Owners of private pools want the floor cleaned while they are away, without a cable in the water and without a second pump. They need a suction pool cleaner: a machine that hangs on the pool's own suction hose, moves itself over the floor on the pump's flow alone, and sends the dirt to the pool's filter.

It works unattended for hours. It must follow the curve between floor and wall, find its way out of corners, and right itself if it falls off a wall onto its back. It must not wind up its hose. The owner lifts it out by that hose, and should be able to clear a blocked inlet at the poolside with ordinary screwdrivers. It is sold assembled, in a carton, so its size and weight are limited.

| Target | Value |
|---|---|
| Yearly volume | 20,000 |
| Supply | pool pump only: about 6 m³/h at 0.2 bar suction |
| Hose connection | soft cuff of a 32 mm pool hose |
| Travel | at least 2 m a minute |
| Dirt | sand, leaves, and seeds or stones up to 6 mm |
| Size, length × width × height | at most 800 × 500 × 550 mm |
| Mass without hose | at most 2 kg |
| Pull on the hose connection | 100 N |
| Pressure surges in the waterways | 1 bar |
| Water | chlorinated or salt, up to 3 m deep |
| Factory cost, without tooling | at most EUR 22 |

The designer's answer:

**What 0.2 bar can do**

The pump offers 20,000 Pa × 0.00167 m³/s = 33 W of water power. That must move the machine, hold it down and carry dirt. The hose cuff leaves room for a bore of 27.5 mm, or 594 mm², where the water runs at 2.8 m/s. Every passage before it should be at least as wide.

The main load cases are the 100 N pull on the hose and the 1 bar surge. For parts that stick out I add a knock of 30 N, nearly twice the cleaner's weight in air.

**Walking on stopped water**

A turbine with gears and wheels could use the 33 W, but its shafts, gears and bearings would run in sand, and they would strain the EUR 22. I stop a moving water column instead and let the jolt push the machine.

One tube with a flap would stop the whole 6 m³/h at each beat and pass the shock on to hose and pump. So there are two tubes, and one opens as the other shuts. Each is 400 mm of 33 × 2 mm PVC. It holds 660 mm² × 400 mm = 0.26 kg of water at 2.5 m/s, so a closure stops about 0.67 N s. At six beats a second, 2 m a minute asks for 5.6 mm a beat.

The tubes lean at 45°, and the machine walks toward that side. At 60° the same tubes, head and hose end would stand about 590 mm high, over the limit. At 30° they would fit, but the hose end would hang about 100 mm farther out and tip the machine more.

**A valve without a pin**

The flapper is a loose polypropylene wedge of 32° in a V of 54°, so it swings 22° from seat to seat. Its round apex lies in a notch, and two curved rails on the baffle keep it there. There is no shaft to wear or seize.

A shut port is about 26 × 58 mm. At 0.2 bar it holds the wedge with about 24 N, at 39 mm from the apex's centre: 0.9 N m. The seats take this, not a bearing. The baffle's opening is offset, which starts the swing.

**Holding the floor without sticking to it**

A stiff plate would lift off a curved floor and lose its suction. The disc is therefore soft TPU with a 3 mm web, 450 mm across, which leaves 50 mm to the width limit. Its 36 fins curl up at the edge, and six slits let it bend.

A flat web would suck itself shut. Eighteen runners and the fins' keels hold it 2.5 mm up. At 115 mm radius, (2π × 115 − 18 × 2) × 2.5 gives about 1,700 mm² for the water, nearly three times the hose bore.

A 6 mm stone would stop at such a low web. Six channels, 9 mm wide and 7 mm high, therefore lead in from gaps between the fins to where the web itself rises as high. Each adds 9 × (7 − 2.5) = 40 mm², and twelve relief holes of 4.5 mm just inside the 115 mm let in water over another 190 mm². That makes about 2,150 mm² in all, and the water there slows from 0.87 to 0.78 m/s. Its suction, ½ × 1,000 × 0.78² = 300 Pa on the 0.0415 m² inside that radius, holds the cleaner with about 12.5 N; without channels it would be 16 N. The cleaner weighs some 2 N in water, so I spend the 3.5 N on stones, but no more. The channels' ridges also more than double the web's stiffness between the cone and the fins, so the disc may follow a curve less well, which the tests on curved floors must show.

The disc turns loosely round the foot's neck, with 1.4 mm of height to spare. The soft foot has a 116 mm lip under the disc's 105 mm bore, so the disc can be worked off by hand. Channels 8 mm high lead dirt to the inlet.

**Balance, corners and lying on its back**

In water the two PVC tubes weigh 0.6 N, 219 mm ahead of the disc's axis: 134 N mm. A stainless bar of 28 × 34 mm in the nose pulls back with 1.44 N × 51 mm = 73 N mm, and the disc's width takes the rest. Carbon steel would rust. The wings beside the nose span 320 mm; a spar under each takes the 30 N knock: 30 N × 133 mm puts about 18 MPa on its root, under half of ABS's strength.

A bumper strap with three rollers closes the space between head and disc, where a corner could lodge. A deflector ring, 306 mm across, turns 20° each way about the upper tube. Its float lifts with about 1 N at 188 mm from that tube, so it can turn ring or cleaner with up to 0.19 N m where the tube lies level, and 0.13 N m where it leans at 45°. The float's own hinge stops after 30°, because a float that folded flat would lose the lever that rolls the machine over.

**A hose that may turn**

The head joins the tubes to one outlet. A polypropylene spigot turns in its neck, on an HDPE washer, under a union nut. Ball bearings would need seals and add cost, and the hose turns slowly. The spigot tapers from 33.5 to 31.8 mm to jam in the cuff.

Pulled with 100 N, its flange bears on a 1.05 mm shelf in the nut: 100 N / 120 mm² = 0.8 MPa. The running gap is about 0.3 mm a side and has no rubber seal, so it leaks a little clean water into the suction.

**Twenty-one moulds and a saw**

At 20,000 a year, moulding carries its tool cost. Body, head, wings and the ring's collar are ABS, which solvent cement joins to itself and to PVC. Ring, float, flapper, spigot and nut are polypropylene; strap and thrust washer are HDPE; disc, foot, screw caps and rollers are TPU. The cost aim decides the tubes: extruded pipe, sawn to one length, in place of a long moulding. The ballast is sawn bar and the nut's washer is die-cut.

The body could be one moulding, but the skirt's core draws upright and the tube sockets' cores at 45°. I split it into inlet housing and valve body, with a 12 mm lap that puts the cement in shear. That costs a second mould and a joint.

The bought parts are four 3.5 × 16 screws with captive washers, one 2.9 × 9.5 screw and a 3 × 18 grooved pin, all A4 stainless. A worm-drive hose clip of 316 stainless, for 32 to 50 mm, lies loose in the carton. There are no cables, and the only hose is the pool's.

**Putting it together and getting back in**

1. Cement the valve body to the inlet housing; add flapper, baffle and its screw.
2. Add cover, disc and foot, drive the four screws and press in their caps.
3. Cement in the tubes, then the ring's collar. Slide the ring down until it clicks, its float already pinned on.
4. Push the strap, with its rollers, into the body.
5. Cement on the head, built up with its swivel; the strap's upper end snaps into it.
6. Slide on the wings, with ballast and lid, until both legs catch.

To clear the inlet, the owner prises out four caps and undoes four screws, then one more for the baffle. The flapper then comes out. Inlet housing, valve body, tubes and head are cemented together, so a broken tube means replacing them all.

**Check against the brief**

- Volume, 20,000: met; at some 80 a working day, every process suits it.
- Supply, 6 m³/h at 0.2 bar: an estimate, to be tested.
- Hose: the taper suits a 32 mm cuff. Its grip alone is estimated at about 100 N, so the cuff could slip near the full pull. The hose clip, which the owner tightens over the cuff with a screwdriver, adds the missing margin at the cost of one more bought part; to be tested.
- Travel, 2 m a minute: to be tested.
- Dirt: sand passes under the web; leaves are to be tested. Stones of 6 mm pass the disc's channels and the foot. But only six of the 36 gaps between fins lead to a channel; at the others a stone gets in only when the disc turns a channel to it or rides over it. To be tested, and doubtful on a flat floor; if stones stay behind, the disc needs more channels, and lower runners to keep its suction.
- Size: met, about 686 × 450 × 496 mm against 800 × 500 × 550 mm.
- Mass: met by estimate, 1.7 kg against 2 kg.
- Pull, 100 N: along the tubes, the nut's thread sees about 0.6 MPa and the cement under 0.1 MPa, both light. Lifting out takes less: 17 N and the water inside. A pull across the tubes, and the foot's soft lip, which holds a disc stuck to the floor, are to be tested; the first puts about 60 N m on the body's lap, whose 1.35 mm tongues must be worked out before.
- Surge, 1 bar: the tubes see 0.1 MPa × 14.5 / 2 = 0.7 MPa, of PVC's 50 or so. The flat sides of valve body and head are to be tested. As a flat plate 90 mm wide, the head's 2.5 mm side would see 0.3 × 0.1 MPa × (90 / 2.5)² = 39 MPa, about ABS's limit. Its curve helps, but it must be worked out, and ribbed if too weak.
- Water: steel parts are 316 or A4. The TPU must be a polyether grade, as polyester ones break down in water. The sealed float sees 0.3 bar at 3 m; its weld is to be tested. The spigot is polypropylene, like the nut, because chlorine attacks acetal in time; the two may drag more on each other, which is to be tested too.
- Curved floors, corners and righting: to be tested. Righting is the least certain: the moment it takes must be worked out against the float's 0.19 N m, and the float enlarged if that falls short.
- Hose twist: the swivel turns without end; its drag is to be tested.
- Hours unattended: six beats a second are 21,600 an hour, so flapper and seats need an endurance test.
- Clearing the inlet: met, with screwdrivers only.
- Cost: not costed; it must be priced against the EUR 22 before release. The pinless valve, sawn pipe, plain bearings and snap joints serve it.

**What comes next**

The release waits for the sums and tests above; the tests must be done with the hose clip in place.

design.py (build123d, millimetres) builds the pieces and their assembly, and ends with product, the parts list, where each made piece names the folder of its shop programs. Its other words: bodies: what moves as one, the first standing still; joins: how the copies of a body hold; joints: a tree, each at 0 in the pose drawn; stops: copies that meet at the end of a range; order: each copy with the way it comes from, and how far; show: about six seconds of the product at work; along: threaded on before the wire is fixed; yearly: how many are made in a year; spec: the ratings, loads, sizes and flows of such a product; lead: screwed in along its way. Part 1 of 2:

FILE: design.py
"""Twin-tube suction pool cleaner: a flapper shuts two tubes in turn, and the water hammer walks it over the floor."""

import functools
import math

from build123d import *


WALL = 2.5
DRAFT = 1.0
CORE_DRAFT = 0.6
LEAD_IN = 0.6

# Drive tubes. A station is a distance up the tubes from where their middle line crosses the disc's axis.
LEAN = 45
AXIS_Z = 35
TUBE_D = 33
TUBE_WALL = 2
TUBE_X = 22
TUBE_START = 110
TUBE_LENGTH = 400
SOCKET_D = 38
SOCKET_GRIP = 0.08  # a cement socket closes on its tube at the shoulder

# Floor disc
DISC_R = 225
DISC_WEB = 3
DISC_BORE_R = 52.5
DISC_RIM_Z, DISC_RIM_H, DISC_RIM_W = 10.2, 3.6, 4.5
DISC_CONE = (64, 115)
DISC_LIFT, RUNNERS, RUNNER_START, RUNNER_T = 2.5, 18, 72, 2  # the water's way under the web
DISC_EDGE_R, DISC_VALLEY_R, VALLEY_ROUND = 200, 177, 9
FINS = 36
FIN_ROOT_R, FIN_HEIGHT, FIN_TIP_R = 152, 24, 3
FIN_BELLY = (214, 6.5)
FIN_THICK = (4.4, 2)
GUSSET_R, GUSSET_HALF, GUSSET_H = 184, 6.5, 10
SLITS, SLIT_START, SLIT_W, SLIT_R = 6, -35, 1.0, 132
CHUTES, CHUTE_START, CHUTE_W, CHUTE_H = 6, -15, 9, 7  # channels for stones, clear of the slits and relief holes
CHUTE_R = (82, 195)  # from the web's slope to the gap between two fins
RELIEF_D = 4.5
RELIEF_HOLES = ((SLIT_R, 0), (130, -19), (110, -33), (110, -51), (152, -10), (152, 10))  # radius, angle from a slit

# Foot pad and its screws
FOOT_R, SOLE_H, NECK_R, FOOT_WALL = 58, 10, 52, 3
PADS, PAD_R, PAD_W, CHANNEL_H = 8, (38, 57), 6.5, 8
INLET = (62, 42)
DUCT_WALL = 2
SCREW_PITCH, SCREW_SEAT_Z = 62, 10.5
FOOT_SCREW = (3.5, 16, 6.6, 2.9)  # diameter, length, head diameter, head height
FOOT_WASHER = (11, 1)  # captive on the screw, ISO 10669 type L
FOOT_SHANK, FOOT_THREAD_PITCH = FOOT_SCREW[1] - FOOT_WASHER[1], 1.3
SLEEVE_D, FOOT_SQUEEZE = 7.6, 0.3
BAFFLE_SCREW = (2.9, 9.5, 5.5, 2.4)
PILOT, SCREW_PLAY = 0.8, 0.3
COUNTERBORE_D, FOOT_BOSS_D = 11.4, 15.6
CAP_H, CAP_WALL, CAP_Z, CAP_PLAY = 2.6, 1.2, 2, 0.04
CAP_BEAD, CAP_BEAD_Z = 0.45, (0.7, 1.1, 1.5)
PRY_W, PRY_H = 4, 5.5

# Bottom cover
COVER_R, COVER_Z, COVER_BRIM_Z, COVER_BRIM_W = 83, 15, 12, 7
COVER_TOP = COVER_Z + WALL
PILOT_H, FLOOD_Y, FLOOD_D = 2, (38, 57), 5

# Inlet housing
SKIRT_X, SKIRT_R, SKIRT_ROUND = -7, 66, 7
SKIRT_EDGE_Z, SKIRT_TOP_Z = 27.8, 29.2
CEILING_Z, BOSS_D, ROOT_ROUND = 25.5, 8, 1
JOINT_STATION, MOUTH_HALF, THROAT_HALF, THROAT_ANGLE = 30, 36, 16.6, -68
LAP_X, LAP_H, LAP_T, CEMENT_GAP = (-31, 28), 12, 1.35, 0.1
VENTS, VENT_R = 4, 54
CATCH_X, CATCH_TOP, CATCH_HALF, CATCH_T, HOOK_ANGLE = -4, 45, 21.4, 4, 8
RAIL_X, RAIL_HALF, RAIL_MOUTH = (CATCH_X + 1, 17), 24, (6, 2.5)  # length and rise of the mouth
CHEEK_X, GUIDE_LEAD, GUIDE_PLAY = 20, (4, 1), 0.2
SHOULDER_END, SHOULDER_Z = 12, (59.8, 63.4)

# Valve body
MOUTHS = ((TUBE_X, 130), (-TUBE_X, 140))  # upper and lower socket: offset, station
PASSAGE_R, PASSAGE_END, PASSAGE_END_R, PASSAGE_WALL = 15, 33, 12, 3.4
V_STATION, V_ANGLE = 102, 27
NOTCH_R = 3.5
WEB_STATIONS = (98, 126)
SPINE_H = 2
BRACKET_STATIONS, BRACKET_TOP, BRACKET_R, BRACKET_RIB, BRACKET_BAR_HALF = (105.5, 117, 128.5), 54, 14, 2, 3
BLADE_T = 2.8
BLADES = ((1.8, 2, 74, 33), (-25, 19, 64, 35), (-41, 31, 56, 31))  # height over the upper seat, from and to along it, half span
HOLDER_X, HOLDER_STATIONS, HOLDER_WALL = -52, (47.5, 63), 2.5
SHELF_STATION, SHELF_LENGTH, SHELF_HALF = 56, 31, 10

# Flapper and baffle
FLAPPER_LENGTH, FLAPPER_ANGLE, FLAPPER_HALF, FLAPPER_PLAY = 70.5, 16, 15.4, 0.15
FLAPPER_WALL = 2.2
SWING = 2 * (V_ANGLE - FLAPPER_ANGLE)
BAFFLE_X, BAFFLE_HALF, BAFFLE_RIM_T = (-51, 44), 25, 1.4
BAFFLE_Z = CEILING_Z - WALL
ORIFICE_X, ORIFICE, ORIFICE_ROUND = -7, (46, 26), 10
BAFFLE_SCREW_X, BAFFLE_BOSS_D, BAFFLE_BOSS_Z = 38, 7, 35.5
KEEPER_Y, KEEPER_T, KEEPER_ANGLES, KEEPER_PLAY, KEEPER_FOOT_X = 14.4, 2.2, (-69, -38), 0.6, 4

# Wing adapter
NOSE_ROWS = ((103, 18, 0, 30.5, 50), (101, 28, 9, 30, 52), (97.5, 36, 18, 29, 54), (92, 43, 27, 27.5, 56))  # tip x, tip z, slope, half width, length of the round
NOSE_BACK = 13
WING_Y = (25.3, 156, 160)  # root, start of the turned-down lip, tip
WING_ROOT = ((58, 22), (56.5, 34), (48.5, 48), (34, 58), (12, 63), (-9, 62))  # x, z from the leading to the trailing edge
WING_TIP = ((-4, 35), (-7, 42), (-13, 49), (-24, 55), (-42, 57), (-63, 50))
WING_LIP = 3.5
CREASE_R, CREASE_H = 1.5, 0.6
PIP_R, PIP_H, PIP_Y = 4, 0.8, 144
LUG_Y, LUG_X, LUG_H, LUG_T = (30.5, 36), (-6, 22), 4, 2
LEG_Y, LEG_T, LEG_Z, LEG_TIP_X = CATCH_HALF + GUIDE_PLAY, 3, (28.9, 48), -14
LEG_TOP, LEG_GUSSET, LEG_LIP, LEG_LEAD, BARB, BARB_PLAY = 68, 8, 2.5, 2, 2, 0.15
EAR_TOP, EAR_HALF = 76, 27
SPAR_T, SPAR_SWEEP, SPAR_LENGTH, TIE_LENGTH = 1.8, 26, 115, 20  # ribs under the wings
NOSE_VENT, NOSE_VENT_D = (41, 22.5), 3
BALLAST_D, BALLAST_LENGTH, BALLAST_AT, BALLAST_PLAY = 28, 34, (51, 50), 0.2
LID_LENGTH = 95
LID_ROWS = ((-0.5, 0), (-0.2, 2.6), (1.8, 5), (6, 6.5), (12, 7.1))  # inset, height
LID_NOTCH, LID_SLOT = (10, 21, 20), (10, 2)  # depth, half width and round of the notch behind; length and height of the slot at the tip
LID_RIB, LID_RIB_DEPTH, LID_RIB_X = 1.5, 2, (-85, -68)

# Head and swivel. Heights count from the head's lower face.
HEAD_STATION = 486
HEAD_ROWS = ((7, 53.7, 27.5, 2.6), (21, 53.2, 27.1, 2.55), (35, 52.3, 26.7, 2.5), (49, 50.6, 26.2, 2.43), (63, 47.5, 25.7, 2.35), (76, 42.6, 25.1, 2.26),
             (88, 35.6, 24.4, 2.16), (98, 28.2, 23.7, 2.07), (107, 23, 23, 2))  # height, half width, half thickness, fullness
FLUTE_ANGLE, FLUTE_SPREAD, FLUTE_DEPTH = 60, 15, 2.2  # a hollow between the neck and each shoulder
BAND_H, BAND_PROUD = 8, 0.7
PLATE_ROWS = ((0, 4.2), (1.3, 1.8), (3.6, 0.4), (7, 0))  # height, inset
PLATE_LIP_H, PLATE_LIP_T = 5, 1.6
DOTS, DOT_START, DOT_PITCH, DOT_R, DOT_H = 5, 17, 10.7, 2.2, 0.9
HEAD_TOP = HEAD_ROWS[-1][0]
THREAD_D, THREAD_PITCH, THREAD_DEPTH, THREAD_PLAY, NECK_H = 39, 3, 0.8, 0.15, 14  # a coarse moulded thread
THREAD_START, THREAD_TURNS, THREAD_ROOT, THREAD_CREST = 3.5, 3, 1.7, 0.7
SPIGOT_D, SPIGOT_LENGTH = (33.5, 31.8), 20  # 1 in 12 taper that jams in the cuff of a 32 mm pool hose
CUFF_STOP_D, CUFF_STOP_H = 35, 2  # a shoulder keeps the cuff off the nut
SPIGOT_BORE, TAIL_D, TAIL_LENGTH, FLANGE_D, FLANGE_T, SWIVEL_PLAY = 27.5, 32.5, 12, 37.4, 2.5, 0.3
THRUST_T, END_PLAY = 1, 0.7
WASHER_D, WASHER_BORE, WASHER_T = 46, THREAD_D + 0.4, 2
NUT_D, NUT_RIDGE, NUT_RIDGES, NUT_RIDGE_W = 42.4, 0.6, (7.5, 14), 3.4
NUT_ROOM = NECK_H - WASHER_T + THRUST_T + FLANGE_T + END_PLAY

# Deflector ring
HUB_STATION, HUB_H = 146, 16
JOURNAL_R, HUB_PLAY, COLLAR_FLANGE_R = 23, 0.2, 26.5
COLLAR_PLAY = 0.2  # the collar slides down the whole tube to where it is cemented
FINGERS, FINGER_T, FINGER_GAP, HOOK, HOOK_LAND, HOOK_H = 12, 1.7, 2.4, 1.6, 0.8, 7
HUB_R = (35, 36.8)
RING_SWING = 20
RIM = ((145.2, 31.5), (147.5, 31.5), (153, 37.8), (152.7, 39), (151.4, 39.4), (151.2, 41), (149, 41), (145.2, 33.5))  # radius, height
SPOKES, SPOKE_T, SPOKE_END = 3, 3.2, (146.5, 34.7)
SPOKE_PLAN = ((28, 21), (44, 14.5, 40), (85, 8, 200), (144, 6))  # along, half width, round
SPOKE_RIB_R, SPOKE_RIB_H, SPOKE_RIB_Y, SPOKE_RIB_T = (25.5, 34), (11, 3.5), 3.8, 2.2  # start and crest; height at the crest and at the rim
FLOAT_PIVOT, FLOAT_ANGLE, FLOAT_SWING = (139, 43.5), 40, 30
PIN_D, PIN_LENGTH, PIN_PRESS, PIN_PLAY = 3, 18, 0.08, 0.5
EYE_R, TONGUE_T, TONGUE_PLAY, TONGUE_LEAN = 4.2, 3.6, 0.3, 5
LUG_HALF, CHEEK_TOP = 5.6, -32
SPUR, SPUR_LEAN, STOP_GUSSET = 9, 22, (3, 20)  # the gusset's length at top and foot
FLOAT_R, FLOAT_HALF, FLOAT_EYE = 25.5, 46, (-8, -57)
FLOAT_WALL = 2
WELD_TAPER, WELD_LAP, WELD_LAND, WELD_TRAVEL = 15, 2.4, 0.7, 0.8  # tapered joint of the spin weld

# Bumper strap and rollers
STRAP_T, STRAP_W, STRAP_ROUND = 5, 10, 1.5
CLIP_X, TAB_W = -45, 8  # the narrow tab alone fits the body, so that the strap goes on one way
CLIP_SEAT, CLIP_NOSE, CLIP_BARB, CLIP_SLOT, CLIP_PLAY, CLIP_COLLAR = 10, 4.5, 0.75, (1.4, 2.6), 0.15, (7.4, 13, 2)
ROLLERS = (((-286, 72), -45), ((-227, 41), -12), ((-161, 40), 20))  # centre x, z and heading; the strap is drawn clear of the fins, without its sag
STRAP_BOW = (((-363, 287), -83), ((-319, 118), -66))
STRAP_BENDS = (8, 550, 80, 55, 30, 35)
ROLLER_D, ROLLER_LENGTH = 26, 22.6
ROLLER_BORE, ROLLER_PLAY, LAND_Z, LAND_W = 11.2, 0.5, 7.5, 2
STOP_GRIP, STOP_W, STOP_T = 0.9, 3, 2


def tan(degrees):
    return math.tan(math.radians(degrees))


def sin(degrees):
    return math.sin(math.radians(degrees))


def cos(degrees):
    return math.cos(math.radians(degrees))


def polar(point, length, angle):
    return point[0] + length * cos(angle), point[1] + length * sin(angle)


def along(offset, station):
    """x, z of a place beside the tubes' middle line."""
    return polar(polar((0, AXIS_Z), station, 180 - LEAN), offset, 90 - LEAN)


def meet(p, a, q, b):
    """Where the line through p with heading a crosses that through q with heading b."""
    return polar(p, ((q[0] - p[0]) * sin(b) - (q[1] - p[1]) * cos(b)) / sin(b - a), a)


def space(point, y=0.0):
    return Vector(point[0], y, point[1])


TUBES = Pos(0, 0, AXIS_Z) * Rot(0, LEAN - 90, 0)
UP_TUBES = space(polar((0, 0), 1, 180 - LEAN))
FLAPPER_PIVOT = along(0, V_STATION - NOTCH_R / sin(V_ANGLE))
DECK = Pos(space(NOSE_ROWS[-1])) * Rot(0, NOSE_ROWS[-1][2], 0)
SCREW_PLACES = [(x * SCREW_PITCH / 2, y * SCREW_PITCH / 2) for x in (1, -1) for y in (1, -1)]
ON_FLOOR = (Align.CENTER, Align.CENTER, Align.MIN)


def outline(points, plane=Plane.XZ):
    """A polygon; a third number rounds that corner."""
    with BuildSketch(plane) as sketch:
        Polygon(*[p[:2] for p in points], align=None)
        for p in points:
            if len(p) > 2:
                fillet(sketch.vertices().sort_by_distance((p[0], p[1], 0))[0], p[2])
    return sketch.sketch


def turned(*points):
    """The solid that a half section of (radius, height) sweeps about z."""
    with BuildPart() as part:
        revolve(outline(points), Axis.Z)
    return part.part


def peg(d, z0, z1, draft=DRAFT):
    """A round that is d across at z0 and narrows toward z1."""
    return turned((0, z0), (d / 2, z0), (d / 2 - abs(z1 - z0) * tan(draft), z1), (0, z1))


def boss(d, z0, z1, draft=DRAFT):
    """A peg that grows out of a wall at z0 with a rounded root."""
    sunk, flare = z0 - math.copysign(0.5, z1 - z0), d / 2 + ROOT_ROUND + 0.1
    return turned((0, sunk), (flare, sunk), (flare, z0), (d / 2, z0, ROOT_ROUND), (d / 2 - abs(z1 - z0) * tan(draft), z1), (0, z1))


def rib(points, half, draft=DRAFT):
    """A side outline drawn out to both sides of the middle plane, with draft."""
    with BuildPart() as part:
        extrude(outline(points), half, both=True, taper=draft)
    return part.part


def window(points, half):
    """An opening through both sides of the middle plane, where it is narrowest; points give its outline at half."""
    with BuildPart() as part:
        for side in (1, -1):
            extrude(outline(points, Plane.XZ.offset(side * half)), half, (0, side, 0), taper=DRAFT)
    return part.part


def bar(rows):
    """A long bar along x whose half width is given at some heights: rows of (z, half width)."""
    with BuildPart() as part:
        extrude(outline([(y, z) for z, y in both_sides(rows)], Plane.YZ), 2 * DISC_R, both=True)
    return part.part


def oblong(x0, x1, y0, y1):
    return [(x0, y0), (x1, y0), (x1, y1), (x0, y1)]


def both_sides(points):
    """The closed outline of which points give the +y half."""
    return [*points, *[(p[0], -p[1], *p[2:]) for p in reversed(points)]]


def socket_bore(mouth, bottom, grip=SOCKET_GRIP):
    """Half section of a cement socket for a tube, from its mouth to its shoulder."""
    r = (TUBE_D - grip) / 2
    wide, way = r + abs(mouth - bottom) * tan(CORE_DRAFT), math.copysign(1, bottom - mouth)
    return [(wide + LEAD_IN, mouth), (wide, mouth + way * LEAD_IN), (r, bottom)]


def make_disc():
    rim_top, web_top, flat_top = DISC_RIM_Z + DISC_RIM_H, DISC_RIM_Z + DISC_WEB, DISC_LIFT + DISC_WEB
    pitch = 360 / FINS
    with BuildPart() as fin:
        with BuildSketch(Plane.XZ) as side:
            with BuildLine():
                Polyline((DISC_R + 2, FIN_HEIGHT + 1), (FIN_ROOT_R, flat_top - 0.5), (FIN_ROOT_R + 1, 0), (DISC_EDGE_R, 0))
                ThreePointArc((DISC_EDGE_R, 0), FIN_BELLY, (DISC_R + 2, FIN_HEIGHT + 1))
            make_face()
            fillet(side.vertices().sort_by(Axis.Y)[-1], FIN_TIP_R)
        extrude(amount=FIN_THICK[0], both=True)
        add(bar([(0, FIN_THICK[0] / 2 - 0.2), (DISC_LIFT + DISC_WEB / 2, FIN_THICK[0] / 2), (FIN_HEIGHT + 1, FIN_THICK[1] / 2)]), mode=Mode.INTERSECT)
        # the blade flares into the web
        kite = both_sides([(FIN_ROOT_R - 2, 0.5), (GUSSET_R, GUSSET_HALF), (DISC_EDGE_R - 0.5, FIN_THICK[1] / 2)])
        ridge = both_sides([(GUSSET_R + 2, 0.5), (GUSSET_R + 6, 0.8), (DISC_EDGE_R - 1, 0.5)])
        loft([outline(kite, Plane.XY.offset(flat_top - 0.5)), outline(ridge, Plane.XY.offset(GUSSET_H))], ruled=True)
    # runners and the fins' keels hold the web off the floor, so that it grips and does not cling
    with BuildPart() as runner:
        add(rib([(DISC_CONE[0] + 2, DISC_RIM_Z + 0.5), (RUNNER_START, 0), (FIN_ROOT_R + 3, 0), (FIN_ROOT_R + 3, DISC_LIFT + 0.5), (DISC_CONE[1], DISC_LIFT + 0.5)], RUNNER_T, 0))
        add(bar([(0, RUNNER_T / 2), (rim_top, RUNNER_T / 2 + rim_top * tan(DRAFT))]), mode=Mode.INTERSECT)
    # tall channels let stones in to the foot; the web rises over each as a ridge
    roof_z, web_z, half = CHUTE_H + DISC_WEB, DISC_LIFT + DISC_WEB / 2, CHUTE_W / 2
    with BuildPart() as roof:
        add(rib([(CHUTE_R[0], roof_z - 1), (DISC_CONE[1], web_z), (CHUTE_R[1], web_z), (CHUTE_R[1], roof_z), (CHUTE_R[0], roof_z)], CHUTE_W, 0))
        add(bar([(0, half + WALL + roof_z * tan(DRAFT)), (roof_z + 1, half + WALL)]), mode=Mode.INTERSECT)
    with BuildPart() as chute:
        add(rib(oblong(CHUTE_R[0] - 2, CHUTE_R[1], -1, CHUTE_H), CHUTE_W, 0))
        add(bar([(-2, half + (CHUTE_H + 2) * tan(DRAFT)), (CHUTE_H + 1, half)]), mode=Mode.INTERSECT)
    with BuildPart() as disc:
        add(turned((DISC_BORE_R + LEAD_IN, DISC_RIM_Z), (DISC_CONE[0], DISC_RIM_Z), (DISC_CONE[1], DISC_LIFT), (DISC_EDGE_R, DISC_LIFT), (DISC_EDGE_R, flat_top),
                   (DISC_CONE[1], flat_top), (DISC_CONE[0], web_top), (DISC_BORE_R + 2 * DISC_RIM_W, web_top), (DISC_BORE_R + DISC_RIM_W, rim_top),
                   (DISC_BORE_R + LEAD_IN, rim_top), (DISC_BORE_R, web_top - LEAD_IN), (DISC_BORE_R, DISC_RIM_Z + LEAD_IN)))
        with PolarLocations(0, CHUTES, CHUTE_START):
            add(roof.part)
            add(chute.part, mode=Mode.SUBTRACT)
        with BuildSketch():
            corner = polar((0, 0), DISC_EDGE_R + 1, pitch / 2 - 0.5)
            with PolarLocations(0, FINS, pitch / 2):
                add(outline([(DISC_VALLEY_R, 0, VALLEY_ROUND), *both_sides([corner, (DISC_R, corner[1])])], Plane.XY))
            with PolarLocations(SLIT_R, SLITS, SLIT_START):
                Rectangle(DISC_EDGE_R - SLIT_R, SLIT_W, align=(Align.MIN, Align.CENTER))
            for radius, angle in RELIEF_HOLES:
                with PolarLocations(radius, SLITS, SLIT_START + angle):
                    Circle(RELIEF_D / 2)
        extrude(amount=rim_top, mode=Mode.SUBTRACT)
        with PolarLocations(0, FINS):
            add(fin.part)
        with PolarLocations(0, RUNNERS):
            add(runner.part)
    return disc.part


def inlet(grow, z):
    with BuildSketch(Plane.XY.offset(z)) as sketch:
        SlotOverall(INLET[0] + 2 * grow, INLET[1] + 2 * grow)
    return sketch.sketch


def cap_flank():
    """A screw cap's outside, from its face up: the bead clicks into a groove of the foot."""
    r = COUNTERBORE_D / 2 - CAP_PLAY
    return [(r, 0), (r, CAP_BEAD_Z[0]), (r + CAP_BEAD, CAP_BEAD_Z[1]), (r + CAP_BEAD, CAP_BEAD_Z[2]), (r - 0.2, CAP_H)]


def make_foot_pad():
    rise = COVER_Z - SOLE_H
    lean = rise * tan(DRAFT)
    with BuildPart() as foot:
        # the lip is narrow and soft: the disc is worked over it by hand
        add(turned((0, CHANNEL_H), (FOOT_R - 0.8, CHANNEL_H), (FOOT_R, SOLE_H), (NECK_R, SOLE_H), (NECK_R - lean, COVER_Z - LEAD_IN), (NECK_R - LEAD_IN, COVER_Z),
                   (NECK_R - FOOT_WALL + lean, COVER_Z), (NECK_R - FOOT_WALL, SOLE_H), (0, SOLE_H)))
        extrude(inlet(DUCT_WALL + FOOT_WALL, SOLE_H), rise, taper=DRAFT)
        # it stands on narrow pads; the channels between them pass seeds, twigs and small stones
        with BuildSketch(Plane.XY.offset(CHANNEL_H)):
            with PolarLocations(sum(PAD_R) / 2, PADS):
                SlotOverall(PAD_R[1] - PAD_R[0], PAD_W)
        extrude(amount=CHANNEL_H, dir=(0, 0, -1), taper=3 * DRAFT)
        with Locations(*SCREW_PLACES):
            add([peg(FOOT_BOSS_D, SOLE_H, COVER_Z), peg(FOOT_BOSS_D, CHANNEL_H, 0)])
            groove, seat = [(r + CAP_PLAY, z + CAP_Z) for r, z in cap_flank()[1:-1]], SCREW_SEAT_Z - FOOT_SQUEEZE
            add(turned((0, 0), (COUNTERBORE_D / 2 + 0.2, 0), *groove, (groove[0][0], CAP_Z + CAP_H - 0.3), (groove[0][0] - 0.05, seat), (0, seat)), mode=Mode.SUBTRACT)
            add(peg(SLEEVE_D + 0.2, COVER_Z, SCREW_SEAT_Z - 1), mode=Mode.SUBTRACT)
        # a notch in each boss lets a blade in behind the cap
        with BuildSketch():
            with PolarLocations(math.hypot(*SCREW_PLACES[0]), len(SCREW_PLACES), 45):
                Rectangle(FOOT_BOSS_D / 2 + 1, PRY_W, align=(Align.MAX, Align.CENTER))
        extrude(amount=PRY_H, taper=DRAFT, mode=Mode.SUBTRACT)
        extrude(inlet(DUCT_WALL + 0.1 + COVER_Z * tan(DRAFT), 0), COVER_Z, taper=DRAFT, mode=Mode.SUBTRACT)
    return foot.part


def make_screw_cap():
    r = COUNTERBORE_D / 2
    with BuildPart() as cap:
        revolve(outline([(0, 0), *cap_flank(), (r - CAP_WALL, CAP_H), (r - CAP_WALL - 0.1, CAP_WALL), (0, CAP_WALL)]), Axis.Z)
    return cap.part


def make_bottom_cover():
    knee = COVER_R - COVER_BRIM_W
    with BuildPart() as cover:
        revolve(outline([(0, COVER_TOP), (knee, COVER_TOP, 12), (COVER_R, COVER_BRIM_Z + 1.5, 1), (COVER_R, COVER_BRIM_Z), (COVER_R - 2.5, COVER_BRIM_Z),
                         (knee - 1, COVER_Z, 9), (0, COVER_Z)]), Axis.Z)
        # the duct carries the baffle and centres the foot pad
        extrude(inlet(DUCT_WALL, COVER_TOP), BAFFLE_Z - COVER_TOP, taper=DRAFT)
        extrude(inlet(DUCT_WALL, COVER_Z), -PILOT_H, taper=DRAFT)
        extrude(inlet(0, COVER_Z - PILOT_H), BAFFLE_Z, taper=DRAFT, mode=Mode.SUBTRACT)
        socket = BOSS_D / 2 + 0.1
        with Locations(*SCREW_PLACES):
            add(turned((socket, COVER_TOP), (socket + 1.5, COVER_TOP), (socket + 1.4, COVER_TOP + PILOT_H), (socket + 0.4, COVER_TOP + PILOT_H)))
            # a sleeve reaches through the soft foot, so that the screw tightens on hard plastic
            add(peg(SLEEVE_D, COVER_Z, SCREW_SEAT_Z))
            add(peg(FOOT_SCREW[0] + SCREW_PLAY + 0.15, SCREW_SEAT_Z, COVER_TOP, CORE_DRAFT), mode=Mode.SUBTRACT)
        # the rooms in the foot and under the skirt flood through these holes, and their air leaves by the skirt's vents
        with Locations(*[(SKIRT_X, side * y) for y in FLOOD_Y for side in (1, -1)]):
            add(peg(FLOOD_D, COVER_Z, COVER_TOP, 0), mode=Mode.SUBTRACT)
    return cover.part


def throat_outline(wall, top=0.0):
    """Side outline of the inlet's throat, wall outside its waterway; top carries it on into the valve body."""
    back, front = along(-MOUTH_HALF - wall, JOINT_STATION), along(MOUTH_HALF + wall, JOINT_STATION)
    low = CEILING_Z - 1
    return [meet(back, 90 - DRAFT, (0, low), 0), meet(front, THROAT_ANGLE, (0, low), 0), polar(front, -top, THROAT_ANGLE), polar(back, top, 90 - DRAFT)]


def throat(wall, top=0.0):
    high = along(MOUTH_HALF, JOINT_STATION)[1]
    sides = [(z, THROAT_HALF + wall + (high - z) * tan(CORE_DRAFT)) for z in (0, 2 * high)]
    with BuildPart() as part:
        extrude(outline(throat_outline(wall, top)), 2 * THROAT_HALF, both=True)
        add(bar(sides), mode=Mode.INTERSECT)
    return part.part


def lap(play):
    """Outside of the tongues on the inlet's side walls, in the valve body's frame. They put the cement in shear."""
    low, top, half = JOINT_STATION - 1, JOINT_STATION + LAP_H + play, THROAT_HALF + LAP_T + play
    with BuildPart() as part:
        add(rib([(LAP_X[0] - 2 * play, low), (LAP_X[1] + play, low), (LAP_X[1] - 1 + play, top), (LAP_X[0] + LAP_H + 2 - play, top)], 2 * half, 0))
        add(bar([(low, half), (top, half - (top - low) * tan(DRAFT))]), mode=Mode.INTERSECT)
    return part.part


def wing_guides():
    """Guides for the wing adapter on both sides of the throat. Cheeks and shoulders take the knocks from the side, so that none springs a leg."""
    foot, middle, flare_x = CEILING_Z + 1, (LEG_Z[0] + CATCH_TOP) / 2, RAIL_X[1] - RAIL_MOUTH[0]
    front, face, back, shoulder = CRADLE_BACK - 0.3, CATCH_HALF + GUIDE_PLAY, THROAT_HALF + WALL - 0.4, WING_Y[0] - GUIDE_PLAY
    # each barb rides along a rib and drops behind an undercut catch; the leg's root then bears on a cheek, whose end is the stop
    with BuildPart() as catch:
        plan = [(CATCH_X + (face - back) * tan(HOOK_ANGLE), back), (front, back), (front, face - GUIDE_LEAD[1]), (front - GUIDE_LEAD[0], face), (CATCH_X, face)]
        extrude(outline(plan, Plane.XY.offset(foot)), CATCH_TOP - foot, (0, 0, 1), taper=CORE_DRAFT)
        for side in (1, -1):
            near, far = middle + side * WALL / 2, middle + side * (middle - foot + 1)
            add(rib([(CATCH_X + 2 * CATCH_T, near), (CHEEK_X - CATCH_T, near), (CHEEK_X, far), (CATCH_X + CATCH_T, far)], face + 1, 0), mode=Mode.SUBTRACT)
    # the wings' roots bear on two shoulders
    with BuildPart() as shoulders:
        add(rib(oblong(RAIL_X[0], SHOULDER_END, *SHOULDER_Z), shoulder, CORE_DRAFT))
        plan = both_sides([(CATCH_X, shoulder + 1), (SHOULDER_END - 2 * GUIDE_LEAD[0], shoulder + 1), (SHOULDER_END, THROAT_HALF + WALL + 1)])
        extrude(outline(plan, Plane.XY), 2 * SHOULDER_Z[1], both=True, mode=Mode.INTERSECT)
    # the legs run under two rails with flared mouths
    low, high = LEG_Z[1], LEG_Z[1] + RAIL_MOUTH[1]
    rails = rib([(RAIL_X[0], low), (flare_x, low), (RAIL_X[1], high), (RAIL_X[1], high + WALL + 0.4), (flare_x, low + WALL + 0.4), (RAIL_X[0], low + WALL + 0.4)], RAIL_HALF, CORE_DRAFT)
    return [catch.part, mirror(catch.part, Plane.XZ, mode=Mode.PRIVATE), shoulders.part, rails]


def make_inlet_housing():
    # The valve body's skirt and throat: their cores draw upright and the sockets' aslant, so they are a moulding of their own
    guides = wing_guides()
    with BuildPart() as housing:
        with Locations((SKIRT_X, 0)):
            add(turned((0, COVER_TOP), (SKIRT_R, COVER_TOP), (SKIRT_R - 0.7, SKIRT_EDGE_Z, SKIRT_ROUND), (0, SKIRT_TOP_Z)))
        add(throat(WALL))
        with Locations(TUBES):
            add(lap(0))
        add(guides)
        with Locations((BAFFLE_SCREW_X, 0)):
            add(peg(BAFFLE_BOSS_D, CEILING_Z, BAFFLE_BOSS_Z))
        with Locations((SKIRT_X, 0)):
            add(turned((0, 0), (SKIRT_R - WALL + 0.8, 0), (SKIRT_R - WALL - 0.6, CEILING_Z, SKIRT_ROUND - WALL), (0, CEILING_Z)), mode=Mode.SUBTRACT)
            # vents in the roof let the air out, which would upset the trim
            with PolarLocations(VENT_R, VENTS):
                add(peg(FLOOD_D, CEILING_Z, SKIRT_TOP_Z), mode=Mode.SUBTRACT)
        add(throat(0, 2 * LAP_H), mode=Mode.SUBTRACT)
        with Locations(*SCREW_PLACES):
            add(boss(BOSS_D + 0.2, CEILING_Z, COVER_TOP))
            add(peg(PILOT * FOOT_SCREW[0] + 0.1, COVER_TOP, SCREW_SEAT_Z + FOOT_SHANK + 1, CORE_DRAFT), mode=Mode.SUBTRACT)
        with Locations((BAFFLE_SCREW_X, 0)):
            add(peg(PILOT * BAFFLE_SCREW[0] + 0.05, CEILING_Z, BAFFLE_Z + BAFFLE_SCREW[1] + 1, CORE_DRAFT), mode=Mode.SUBTRACT)
    return housing.part


def seat_outline(wall, bottom):
    """The V of the two seats with the notch for the flapper, wall outside the chamber."""
    apex, half = V_STATION + wall / sin(V_ANGLE), MOUTH_HALF + wall
    knee = apex - (half - 0.1) / tan(V_ANGLE)
    return [(0, apex, NOTCH_R + wall), (0.1 - half, knee), (-half, bottom), (half, bottom), (half - 0.1, knee)]


def chamber(bottom):
    with BuildPart() as room:
        add(rib(seat_outline(0, bottom), 2 * THROAT_HALF, 0))
        add(bar([(z, THROAT_HALF - (z - JOINT_STATION) * tan(CORE_DRAFT)) for z in (bottom, V_STATION)]), mode=Mode.INTERSECT)
    return room.part


def tab_slot(top):
    """The slot for the strap's tab, down to the window in which its barbs catch."""
    rise = top - (HOLDER_STATIONS[1] - CLIP_SEAT - 0.2)
    t, w = (size / 2 + CLIP_PLAY + rise * tan(CORE_DRAFT) for size in (STRAP_T, TAB_W))
    with BuildPart() as slot:
        extrude(outline(oblong(HOLDER_X - t, HOLDER_X + t, -w, w), Plane.XY.offset(top)), rise, (0, 0, -1), taper=CORE_DRAFT)
    return slot.part


def make_valve_body():
    """z runs up the tubes."""
    socket_r, end_r = SOCKET_D / 2, PASSAGE_END_R + PASSAGE_WALL
    first, last = BRACKET_STATIONS[0], BRACKET_STATIONS[-1]
    with BuildPart() as bracket:
        for station in BRACKET_STATIONS:
            add(rib(oblong(TUBE_X, BRACKET_TOP + 1, station - BRACKET_RIB / 2, station + BRACKET_RIB / 2), BRACKET_R + 1, CORE_DRAFT))
        add(rib(oblong(BRACKET_TOP - BRACKET_RIB, BRACKET_TOP + 1, first, last), BRACKET_BAR_HALF))
        with Locations((BRACKET_TOP - BRACKET_R, 0)):
            Cylinder(BRACKET_R, 2 * last, align=ON_FLOOR, mode=Mode.INTERSECT)
    with BuildPart() as body:
        # valve box and the two sockets that run into it
        add(rib(seat_outline(WALL, JOINT_STATION - 1), THROAT_HALF + WALL, CORE_DRAFT))
        split(bisect_by=Plane.XY.offset(JOINT_STATION), keep=Keep.TOP)
        for x, mouth in MOUTHS:
            with Locations((x, 0)):
                add(turned((0, PASSAGE_END), (end_r, PASSAGE_END), (socket_r, TUBE_START), (socket_r, mouth), (0, mouth)))
        add(rib(oblong(-TUBE_X / 2, TUBE_X / 2, *WEB_STATIONS), WALL / 2, 0))
        # spine and ribbed bracket on the upper socket
        add(rib([(TUBE_X, PASSAGE_END + 2), (TUBE_X + end_r + 0.5, PASSAGE_END + 2), (TUBE_X + socket_r + SPINE_H, first), (TUBE_X, first)], WALL / 2, 0))
        add(bracket.part)
        # swept blades stiffen the flat sides
        for height, start, end, half in BLADES:
            with BuildPart(mode=Mode.PRIVATE) as blade:
                add(rib(oblong(start - 1, end + 1, -BLADE_T / 2, BLADE_T / 2), half + 1, CORE_DRAFT))
                plan = both_sides([(start, THROAT_HALF - 1), (start + 6, THROAT_HALF + 4.5, 6), (end - 1, half, 7), (end, THROAT_HALF - 1)])
                extrude(outline(plan, Plane.XY), BLADE_T, both=True, mode=Mode.INTERSECT)
            with Locations(Pos(0, 0, V_STATION) * Rot(0, 90 - V_ANGLE, 0) * Pos(0, 0, height)):
                add(blade.part)
        # holder for the strap's tab, tied to the lower socket by a level shelf
        half_t = STRAP_T / 2 + HOLDER_WALL
        add(rib(oblong(HOLDER_X - half_t, HOLDER_X + half_t, HOLDER_STATIONS[0] - HOLDER_WALL, HOLDER_STATIONS[1]), TAB_W / 2 + HOLDER_WALL + 0.3))
        with Locations(Pos(HOLDER_X - half_t, 0, SHELF_STATION) * Rot(0, 90 - LEAN, 0)):
            add(rib(oblong(-WALL, SHELF_LENGTH, 0, WALL), SHELF_HALF))
        add(rib([(HOLDER_X, SHELF_STATION - 3), (-TUBE_X - end_r + 1, PASSAGE_END + 5), (-TUBE_X - end_r + 1, SHELF_STATION - 7)], WALL / 2, 0))
        # waterways
        add(chamber(JOINT_STATION - 1), mode=Mode.SUBTRACT)
        add(lap(CEMENT_GAP), mode=Mode.SUBTRACT)
        for x, mouth in MOUTHS:
            with Locations((x, 0)):
                add(turned((0, mouth), *socket_bore(mouth, TUBE_START), (PASSAGE_R, TUBE_START), (PASSAGE_END_R, PASSAGE_END), (0, PASSAGE_END)), mode=Mode.SUBTRACT)
        add(tab_slot(HOLDER_STATIONS[1] + 1), mode=Mode.SUBTRACT)
        barbs = STRAP_T / 2 + CLIP_BARB + 0.3
        add(window(oblong(HOLDER_X - barbs, HOLDER_X + barbs, HOLDER_STATIONS[0], HOLDER_STATIONS[1] - CLIP_SEAT + 0.2), SHELF_HALF + 1), mode=Mode.SUBTRACT)
    return body.part


def make_flapper():
    """The apex lies on the y axis, and the wedge points along x."""
    r = NOTCH_R - FLAPPER_PLAY
    flank = polar(polar((0, 0), r, 90 + FLAPPER_ANGLE), math.sqrt(FLAPPER_LENGTH**2 - r**2), FLAPPER_ANGLE)
    with BuildSketch(Plane.XZ) as wedge:
        with BuildLine():
            Polyline(flank, (-r / sin(FLAPPER_ANGLE), 0), (flank[0], -flank[1]))
            ThreePointArc(flank, (FLAPPER_LENGTH, 0), (flank[0], -flank[1]))
        make_face()
        fillet(wedge.vertices().sort_by(Axis.X)[0], r)
        fillet(wedge.vertices().sort_by(Axis.X)[-2:], 1)
    inner = FLAPPER_LENGTH - FLAPPER_WALL
    point = (FLAPPER_WALL - r) / sin(FLAPPER_ANGLE)
    corner = (inner * cos(FLAPPER_ANGLE) - 0.5, (inner * cos(FLAPPER_ANGLE) - 0.5 - point) * tan(FLAPPER_ANGLE))
    pocket = [(point, 0, r - FLAPPER_WALL), (*corner, 2), (inner, 0, 30), (corner[0], -corner[1], 2)]
    with BuildPart() as flapper:
        extrude(wedge.sketch, FLAPPER_HALF, both=True, taper=CORE_DRAFT)
        for side in (1, -1):
            extrude(outline(pocket, Plane.XZ.offset(side * FLAPPER_HALF)), FLAPPER_HALF - WALL / 2, (0, side, 0), taper=CORE_DRAFT, mode=Mode.SUBTRACT)
    return flapper.part


def make_baffle():
    r = FLAPPER_LENGTH + KEEPER_PLAY
    low, middle, high = (polar(FLAPPER_PIVOT, r, a) for a in (KEEPER_ANGLES[0], sum(KEEPER_ANGLES) / 2, KEEPER_ANGLES[1]))
    with BuildPart() as keeper:
        with BuildSketch(Plane.XZ):
            with BuildLine():
                ThreePointArc(low, middle, high)
                Polyline(high, (high[0] + WALL, high[1]), (KEEPER_FOOT_X, CEILING_Z), (low[0] - 0.2, CEILING_Z), low)
            make_face()
        extrude(amount=KEEPER_T, both=True)
        thin = KEEPER_T / 2 - (high[1] - CEILING_Z) * tan(CORE_DRAFT)
        add(bar([(CEILING_Z, KEEPER_T / 2), (high[1], thin)]), mode=Mode.INTERSECT)
    with BuildPart() as baffle:
        with BuildSketch(Plane.XY.offset(BAFFLE_Z)):
            with Locations((sum(BAFFLE_X) / 2, 0)):
                RectangleRounded(BAFFLE_X[1] - BAFFLE_X[0], 2 * BAFFLE_HALF, 8)
            # the offset opening starts the flapper
            with Locations((ORIFICE_X, 0)):
                RectangleRounded(*ORIFICE, ORIFICE_ROUND, mode=Mode.SUBTRACT)
            with Locations((BAFFLE_SCREW_X, 0)):
                Circle((BAFFLE_SCREW[0] + SCREW_PLAY) / 2, mode=Mode.SUBTRACT)
        extrude(amount=WALL)
        # a rim laps over the cover's duct
        extrude(inlet(DUCT_WALL + BAFFLE_RIM_T, BAFFLE_Z), -PILOT_H, taper=DRAFT)
        extrude(inlet(DUCT_WALL + 0.15, BAFFLE_Z - PILOT_H), PILOT_H, taper=4 * DRAFT, mode=Mode.SUBTRACT)
        # two curved keepers hold the flapper's apex in its notch
        with Locations((0, KEEPER_Y), (0, -KEEPER_Y)):
            add(keeper.part)
    return baffle.part


def nose_section(plane, length, half, round_, inset):
    """A tongue that ends at the plane's origin."""
    with BuildSketch(plane) as sketch:
        with BuildLine():
            Polyline((-round_, half - inset), (-length, half - inset), (-length, inset - half), (-round_, inset - half))
            EllipticalCenterArc((-round_, 0), round_ - inset, half - inset, start_angle=-90, arc_size=180)
        make_face()
    return sketch.sketch


@functools.cache
def nose(inset):
    with BuildPart() as part:
        loft([nose_section(Plane(Pos(x, 0, z) * Rot(0, slope, 0)), (x + inset) / cos(slope), half, round_, inset) for x, z, slope, half, round_ in NOSE_ROWS])
    return part.part


def wing_profile(y, inset):
    """Points of the wing's upper face at y, moved inward by inset."""
    share = (y - WING_Y[0]) / (WING_Y[2] - WING_Y[0])
    points = [Vector(a) + (Vector(b) - Vector(a)) * share for a, b in zip(WING_ROOT, WING_TIP)]
    ways = [(points[min(k + 1, len(points) - 1)] - points[max(k - 1, 0)]).normalized() for k in range(len(points))]
    moved = [(p.X - w.Y * inset, p.Y + w.X * inset) for p, w in zip(points, ways)]
    return [(points[0].X - 1.1 * inset, points[0].Y), *moved[1:-1], (points[-1].X, points[-1].Y - inset)]


def wing_section(y, inset, past):
    """past carries the section on below the leading edge and behind the trailing edge."""
    points = [space(p, y) for p in wing_profile(y, inset)]
    front, back = points[0] + Vector(0.05 * past, 0, -past), points[-1] + Vector(-past, 0, -0.2 * past)
    corners = [points[-1], *[back] * bool(past), Vector(back.X, y, front.Z), *[front] * bool(past), points[0]]
    top = Edge.make_spline(points, parameters=[0, 1, 2.2, 3.6, 5.4, 7.2])
    return Face(Wire([top, *[Edge.make_line(a, b) for a, b in zip(corners, corners[1:])]]))


@functools.cache
def wing(inset, past=0.0):
    """The +y wing as a solid; with inset and past, the room under it."""
    root, knee, tip = WING_Y
    rows = [(root - past / 2, inset), (knee - inset / 2, inset), (tip - inset / 2, inset + WING_LIP), *[(tip + past, inset + WING_LIP)] * bool(past)]
    with BuildPart() as part:
        loft([wing_section(y, moved, past) for y, moved in rows], ruled=True)
    return part.part


CRADLE_R = BALLAST_D / 2 + BALLAST_PLAY
CRADLE_HALF = BALLAST_LENGTH / 2 + 2 * BALLAST_PLAY
CRADLE_BACK = BALLAST_AT[0] - CRADLE_R - WALL
WINDOW_HALF = LEG_Y + LEG_T + 0.4


def cradle(wall, lean):
    """The ballast's trough, open upward; its sides lean out by lean."""
    r, half, top = CRADLE_R + wall, CRADLE_HALF + wall, 3 * BALLAST_D
    x, z = BALLAST_AT
    with BuildPart() as part:
        with BuildSketch(Plane.XZ):
            with BuildLine():
                back, front = polar(BALLAST_AT, r, 180 + lean), polar(BALLAST_AT, r, -lean)
                ThreePointArc(back, (x, z - r), front)
                Polyline(back, polar(back, top, 90 + lean), polar(front, top, 90 - lean), front)
            make_face()
        extrude(amount=2 * half, both=True)
        add(bar([(z - r - 1, half), (z + top, half + (top + r) * tan(lean))]), mode=Mode.INTERSECT)
    return part.part


def leg_blank():
    """The +y snap leg at its full height. Its barb is undercut like the catch, so that a pull draws it in; a finger on its lip frees it."""
    point, rise = CATCH_X + (LEG_Z[1] - CEILING_Z - 1) * tan(CORE_DRAFT) - BARB_PLAY, LEG_TOP - LEG_Z[0]
    plan = [(CRADLE_BACK + 1, LEG_Y), (point - BARB * tan(HOOK_ANGLE), LEG_Y), (point, LEG_Y - BARB), (point - 2, LEG_Y - BARB), (LEG_TIP_X, LEG_Y + LEAD_IN),
            (LEG_TIP_X, LEG_Y + LEG_T + LEG_LIP), (LEG_TIP_X + 2, LEG_Y + LEG_T + LEG_LIP), (LEG_TIP_X + 2.5, LEG_Y + LEG_T), (CRADLE_BACK + 1, LEG_Y + LEG_T)]
    with BuildPart() as leg:
        with BuildSketch(Plane.XY.offset(LEG_TOP)):
            add(outline(plan, Plane.XY))
            offset(amount=(LEG_TOP - LEG_Z[1]) * tan(CORE_DRAFT), kind=Kind.INTERSECTION)
        extrude(amount=rise, dir=(0, 0, -1), taper=CORE_DRAFT)
    return leg.part


def wing_ribs():
    """Under the +y wing a spar runs out from the ear, and a tie joins it to the leading edge, so that the wing does not hinge on the nose's wall."""
    foot, crest = LEG_Z[0], WING_ROOT[3][1] - WALL
    with BuildPart() as ribs:
        for heading, length, end in ((90 + SPAR_SWEEP, SPAR_LENGTH, crest), (SPAR_SWEEP, TIE_LENGTH, foot)):
            with BuildPart(mode=Mode.PRIVATE) as blade:
                add(rib([(-0.5, foot), (length, end), (length, LEG_TOP), (-0.5, LEG_TOP)], SPAR_T, 0))
                add(bar([(z, SPAR_T / 2 + (z - crest) * tan(CORE_DRAFT)) for z in (0, EAR_TOP)]), mode=Mode.INTERSECT)
            with Locations(Pos(CRADLE_BACK + 1, EAR_HALF - 0.4) * Rot(0, 0, heading)):
                add(blade.part)
        add(wing(WALL / 2), mode=Mode.INTERSECT)
    return ribs.part


def make_wing_adapter():
    deck, tall, ribs = Plane(DECK), 2 * NOSE_ROWS[0][0], wing_ribs()
    with BuildPart() as half_wing:
        add(wing(0))
        # crease along the span and a pip near the tip
        ends = [space(wing_profile(y, CREASE_R - CREASE_H)[2], y) for y in (WING_Y[0] + 1, WING_Y[1] - 2)]
        with Locations(Plane(ends[0], z_dir=ends[1] - ends[0]).location):
            Cylinder(CREASE_R, (ends[1] - ends[0]).length, align=ON_FLOOR)
        with Locations(space(wing_profile(PIP_Y, PIP_R - PIP_H)[1], PIP_Y)):
            Sphere(PIP_R)
        # arched ribs at the root
        for y in LUG_Y:
            top = wing_profile(y, 0)[-2][1]
            with BuildSketch(Plane.XZ.offset(-y)):
                with BuildLine():
                    ThreePointArc((LUG_X[0], top - 3), (sum(LUG_X) / 2, top + LUG_H), (LUG_X[1], top - 3))
                    Line((LUG_X[0], top - 3), (LUG_X[1], top - 3))
                make_face()
            extrude(amount=LUG_T / 2, both=True)
    with BuildPart() as room:
        add(nose(WALL))
        split(bisect_by=deck.offset(-WALL), keep=Keep.BOTTOM)
        split(bisect_by=Plane.YZ.offset(NOSE_BACK), keep=Keep.TOP)
        extrude(outline(oblong(0, CRADLE_BACK - 0.5, -WINDOW_HALF, WINDOW_HALF), Plane.XY.offset(LEG_Z[1])), tall, (0, 0, 1))
    with BuildPart() as leg:
        add(leg_blank())
        gusset = [(CRADLE_BACK - LEG_GUSSET, LEG_Z[1]), (CRADLE_BACK - 1, LEG_TOP - 2), (CRADLE_BACK + 2, LEG_TOP - 2)]
        tip = [(LEG_TIP_X - 1, 0), (LEG_TIP_X - 1, LEG_Z[1] - LEG_LEAD), (LEG_TIP_X + 2 * LEG_LEAD, LEG_Z[1])]
        add(rib([(CRADLE_BACK + 2, 0), *tip, *gusset], 2 * LEG_Y, 0), mode=Mode.INTERSECT)
    with BuildPart() as inside:
        add(cradle(WALL, CORE_DRAFT))
        # the legs spring from two ears between the cradle's back wall and the nose's sides
        for side in (1, -1):
            ear = oblong(CRADLE_BACK - 0.5, CRADLE_BACK + WALL, side * (CRADLE_HALF - 1), side * EAR_HALF)
            extrude(outline(ear, Plane.XY.offset(EAR_TOP)), EAR_TOP - LEG_Z[0], (0, 0, -1), taper=CORE_DRAFT)
            # a web under the cradle's end braces each ear and rests on the skirt
            web = oblong(CRADLE_BACK + 1, BALLAST_AT[0] - WALL, side * (CRADLE_HALF - 0.2), side * (CRADLE_HALF + WALL - 0.2))
            extrude(outline(web, Plane.XY.offset(BALLAST_AT[1])), BALLAST_AT[1] - LEG_Z[0], (0, 0, -1), taper=CORE_DRAFT)
        split(bisect_by=deck.offset(-1), keep=Keep.BOTTOM)
    with BuildPart() as adapter:
        add(nose(0))
        split(bisect_by=Plane.YZ.offset(NOSE_BACK), keep=Keep.TOP)
        add([half_wing.part, mirror(half_wing.part, Plane.XZ, mode=Mode.PRIVATE)])
        add(room.part, mode=Mode.SUBTRACT)
        add([wing(WALL, 8), mirror(wing(WALL, 8), Plane.XZ, mode=Mode.PRIVATE)], mode=Mode.SUBTRACT)
        add([inside.part, leg.part, mirror(leg.part, Plane.XZ, mode=Mode.PRIVATE)])
        add([ribs, mirror(ribs, Plane.XZ, mode=Mode.PRIVATE)])
        add(cradle(0, CORE_DRAFT), mode=Mode.SUBTRACT)
        # the nose's air leaves by two vents in the deck, under the lid
        with Locations(*both_sides([NOSE_VENT])):
            add(peg(NOSE_VENT_D, BALLAST_AT[1], EAR_TOP, 0), mode=Mode.SUBTRACT)
    return adapter.part


def lid_body(wall):
    *_, half, round_ = NOSE_ROWS[-1]
    rows = [(inset + wall, -1 if wall and not height else height * (1 - wall / LID_ROWS[-1][1])) for inset, height in LID_ROWS]
    with BuildPart() as part:
        loft([nose_section(Plane.XY.offset(height), LID_LENGTH - wall - height * tan(3 * DRAFT), half, round_, inset) for inset, height in rows])
    return part.part


def lid_notch():
    """The notch by which the lid's back edge wraps round the upper socket."""
    depth, half, round_ = LID_NOTCH
    plan = [(depth - LID_LENGTH, 0, round_), *both_sides([(WALL + 1 - LID_LENGTH, half - 2), (-LID_LENGTH - 1, half)])]
    with BuildPart() as part:
        extrude(outline(plan, Plane.XY.offset(-1)), LID_ROWS[-1][1] + 2, (0, 0, 1), taper=DRAFT)
    return part.part


def lid_slot():
    """The gap under the lid's tip, by which the nose floods."""
    length, height = LID_SLOT
    return rib([(-length - 1, -1), (2, -1), (2, height), (height - length, height)], NOSE_ROWS[-1][3], 0)


def make_nose_lid():
    """Lies on the nose's deck, with its tip at the origin."""
    ballast = (DECK.inverse() * Pos(space(BALLAST_AT))).position
    under = LID_ROWS[-1][1] - WALL
    with BuildPart() as lid:
        add(lid_body(0))
        add(lid_body(WALL), mode=Mode.SUBTRACT)
        add([lid_notch(), lid_slot()], mode=Mode.SUBTRACT)
        # two ribs centre it in the nose, and two saddles hold the ballast down
        for side in (1, -1):
            extrude(outline(oblong(*LID_RIB_X, side * (WINDOW_HALF - 0.2 - LID_RIB), side * (WINDOW_HALF - 0.2)), Plane.XY.offset(under - 1)), under - 1 + LID_RIB_DEPTH, (0, 0, -1), taper=DRAFT)
            saddle = oblong(ballast.X - BALLAST_D / 3, ballast.X + BALLAST_D / 3, side * (CRADLE_HALF / 2 - LID_RIB / 2), side * (CRADLE_HALF / 2 + LID_RIB / 2))
            extrude(outline(saddle, Plane.XY.offset(under + 0.5)), under + 0.5 + LID_RIB_DEPTH / 2, (0, 0, -1), taper=DRAFT)
        with Locations(Pos(ballast) * Rot(90, 0, 0)):
            Cylinder(BALLAST_D / 2 + 0.1, BALLAST_LENGTH + 1, mode=Mode.SUBTRACT)
    return lid.part


def make_ballast():
    with BuildPart() as ballast:
        Cylinder(BALLAST_D / 2, BALLAST_LENGTH)
    return ballast.part


def make_drive_tube():
    with BuildPart() as tube:
        with BuildSketch():
            Circle(TUBE_D / 2)
            Circle(TUBE_D / 2 - TUBE_WALL, mode=Mode.SUBTRACT)
        extrude(amount=TUBE_LENGTH)
    return tube.part


def oval(height, a, b, fullness, flute=0.0):
    """A section of the head: an ellipse at fullness 2, squarer above, with two hollows of depth flute in each flat side."""
    steps, points = 24, []
    for t in (k * 360 / steps for k in range(steps)):
        x, y = (size * math.copysign(abs(v) ** (2 / fullness), v) for size, v in ((a, round(cos(t), 9)), (b, round(sin(t), 9))))
        aside = 90 - abs(t % 180 - 90) - FLUTE_ANGLE
        points.append(Vector(x, y - math.copysign(flute * math.exp(-(aside / FLUTE_SPREAD) ** 2), y), height))
    return Face(Wire([Edge.make_spline(points, periodic=True, parameters=list(range(steps + 1)))]))

def bell(inset):
    rows = []
    for k, (height, a, b, fullness) in enumerate(HEAD_ROWS):
        before, after = HEAD_ROWS[max(k - 1, 0)], HEAD_ROWS[min(k + 1, len(HEAD_ROWS) - 1)]
        steep = [math.hypot(1, (after[i] - before[i]) / (after[0] - before[0])) for i in (1, 2)]
        # the hollows are deepest three quarters of the way up
        share = (height - HEAD_ROWS[0][0]) / (HEAD_TOP - HEAD_ROWS[0][0])
        flute = FLUTE_DEPTH * (share / 0.75) ** 3 * (1 - share) / 0.25
        rows.append(oval(height, a - inset * steep[0], b - inset * steep[1], fullness, flute))
    with BuildPart() as part:
        loft(rows)
    return part.part


def thread_ridge(root, way, start, turns, crest_lean=0.0):
    """A right-handed ridge that stands out from (1) or in from (-1) the radius root."""
    sunk, flank = 0.4, (THREAD_ROOT - THREAD_CREST) / 2 / THREAD_DEPTH
    foot, crest = THREAD_ROOT / 2 + sunk * flank, root + way * THREAD_DEPTH
    section = [(root - way * sunk, foot), (crest, THREAD_CREST / 2), (crest + crest_lean, -THREAD_CREST / 2), (root - way * sunk, -foot)]
    with BuildPart() as turn:
        sweep(outline(section), Edge.make_helix(THREAD_PITCH, THREAD_PITCH, root), is_frenet=True)
    return [Pos(0, 0, start + k * THREAD_PITCH) * turn.part for k in range(turns)]


def make_head():
    bore = (TAIL_D + SWIVEL_PLAY) / 2
    top, root = HEAD_TOP + NECK_H, THREAD_D / 2 - THREAD_DEPTH
    with BuildPart() as room:
        add(bell(WALL))
        split(bisect_by=Plane.XY.offset(HEAD_TOP - WALL), keep=Keep.BOTTOM)
    with BuildPart() as band:
        add(bell(-BAND_PROUD))
        split(bisect_by=Plane.XY.offset(HEAD_TOP - BAND_H), keep=Keep.TOP)
    with BuildPart() as head:
        add([bell(0), band.part])
        # a row of pips on each flat side
        for k in range(DOTS):
            height = DOT_START + k * DOT_PITCH
            low, high = next(pair for pair in zip(HEAD_ROWS, HEAD_ROWS[1:]) if pair[1][0] > height)
            y = low[2] + (high[2] - low[2]) * (height - low[0]) / (high[0] - low[0]) + DOT_H - DOT_R
            with Locations((0, y, height), (0, -y, height)):
                Sphere(DOT_R)
        add(room.part, mode=Mode.SUBTRACT)
        add(turned((root - 1, HEAD_TOP + 0.1), (WASHER_BORE / 2, HEAD_TOP), (WASHER_D / 2 + 2, HEAD_TOP - 0.4), (WASHER_D / 2 + 2, top), (root - 1, top)), mode=Mode.SUBTRACT)
        add(turned((0, HEAD_TOP - 1), (root, HEAD_TOP - 1), (root, top - 0.3), (root - 0.3, top), (0, top)))
        add(thread_ridge(root, 1, HEAD_TOP + THREAD_START, THREAD_TURNS))
        add(turned((0, HEAD_TOP - WALL - 1), (bore, HEAD_TOP - WALL - 1), (bore + NECK_H * tan(CORE_DRAFT), top - 0.4), (bore + 0.5, top), (0, top)), mode=Mode.SUBTRACT)
    return head.part


def plate_body(rows):
    _, a, b, fullness = HEAD_ROWS[0]
    with BuildPart() as part:
        loft([oval(height, a - inset, b - inset, fullness) for height, inset in rows])
    return part.part


def make_head_plate():
    seam, depth = PLATE_ROWS[-1][0], TUBE_START + TUBE_LENGTH - HEAD_STATION
    lip = WALL + CEMENT_GAP
    with BuildPart() as plate:
        add(plate_body(PLATE_ROWS))
        add(plate_body(((seam - 1, lip), (seam + PLATE_LIP_H, lip + 0.15))))
        add(plate_body(((WALL, lip + PLATE_LIP_T + 0.3), (seam + PLATE_LIP_H + 1, lip + PLATE_LIP_T))), mode=Mode.SUBTRACT)
        with Locations((TUBE_X, 0), (-TUBE_X, 0)):
            add(boss(SOCKET_D + 0.6, WALL, depth + WALL, CORE_DRAFT))
        # seat for the strap's clip
        t, w = STRAP_T / 2 + CLIP_PLAY, STRAP_W / 2 + CLIP_PLAY
        extrude(outline(oblong(CLIP_X - t - 2.5, CLIP_X + t + 4, -w - 2, w + 2), Plane.XY.offset(1)), CLIP_SEAT - 1, (0, 0, 1), taper=DRAFT)
        spread = CLIP_SEAT * tan(CORE_DRAFT)
        extrude(outline(oblong(CLIP_X - t - spread, CLIP_X + t + spread, -w - spread, w + spread), Plane.XY), CLIP_SEAT, (0, 0, 1), taper=CORE_DRAFT, mode=Mode.SUBTRACT)
        with Locations((TUBE_X, 0), (-TUBE_X, 0)):
            add(turned((0, 0), *socket_bore(0, depth), (PASSAGE_R, depth), (PASSAGE_R + 0.3, depth + WALL), (0, depth + WALL)), mode=Mode.SUBTRACT)
    return plate.part


def make_swivel_spigot():
    """The flange's thrust face lies at z = 0."""
    root = FLANGE_T + END_PLAY + WALL + CUFF_STOP_H
    top, bore = root + SPIGOT_LENGTH, SPIGOT_BORE / 2
    with BuildPart() as spigot:
        revolve(outline([(bore + (top + TAIL_LENGTH) * tan(CORE_DRAFT), -TAIL_LENGTH), (TAIL_D / 2 - LEAD_IN, -TAIL_LENGTH), (TAIL_D / 2 - TAIL_LENGTH * tan(CORE_DRAFT), LEAD_IN - TAIL_LENGTH), (TAIL_D / 2, 0),
                         (FLANGE_D / 2, 0), (FLANGE_D / 2, FLANGE_T), (CUFF_STOP_D / 2, FLANGE_T), (CUFF_STOP_D / 2 - 0.06, root), (SPIGOT_D[0] / 2, root), (SPIGOT_D[1] / 2, top, 0.8), (bore, top)]), Axis.Z)
    return spigot.part


def make_swivel_nut():
    r, top, eye, bore = NUT_D / 2, NUT_ROOM + WALL, (CUFF_STOP_D + SWIVEL_PLAY) / 2, THREAD_D / 2 + THREAD_PLAY
    ridges = [p for z in NUT_RIDGES for p in ((r, z - NUT_RIDGE_W / 2), (r + NUT_RIDGE, z - NUT_RIDGE_W / 4), (r + NUT_RIDGE, z + NUT_RIDGE_W / 4), (r, z + NUT_RIDGE_W / 2))]
    with BuildPart() as nut:
        revolve(outline([(bore + LEAD_IN, 0), (r + NUT_RIDGE / 2, 0), (r, 2), *ridges, (r - 0.5, top, 1.2), (eye + 0.3, top), (eye, NUT_ROOM),
                         (bore - 0.6, NUT_ROOM), (bore, NUT_ROOM - 4), (bore + (NUT_ROOM - 4) * tan(1.5 * DRAFT), 0.4)]), Axis.Z)
        # its ridge bears on the underside of the neck's
        flank = (THREAD_ROOT - THREAD_CREST) / 2 / THREAD_DEPTH
        below = (THREAD_ROOT + THREAD_CREST) / 2 - THREAD_PLAY * flank + 0.01
        add(thread_ridge(bore, -1, THREAD_START + THREAD_PITCH - WASHER_T - below, THREAD_TURNS - 1, THREAD_CREST * tan(5 * DRAFT)))
    return nut.part
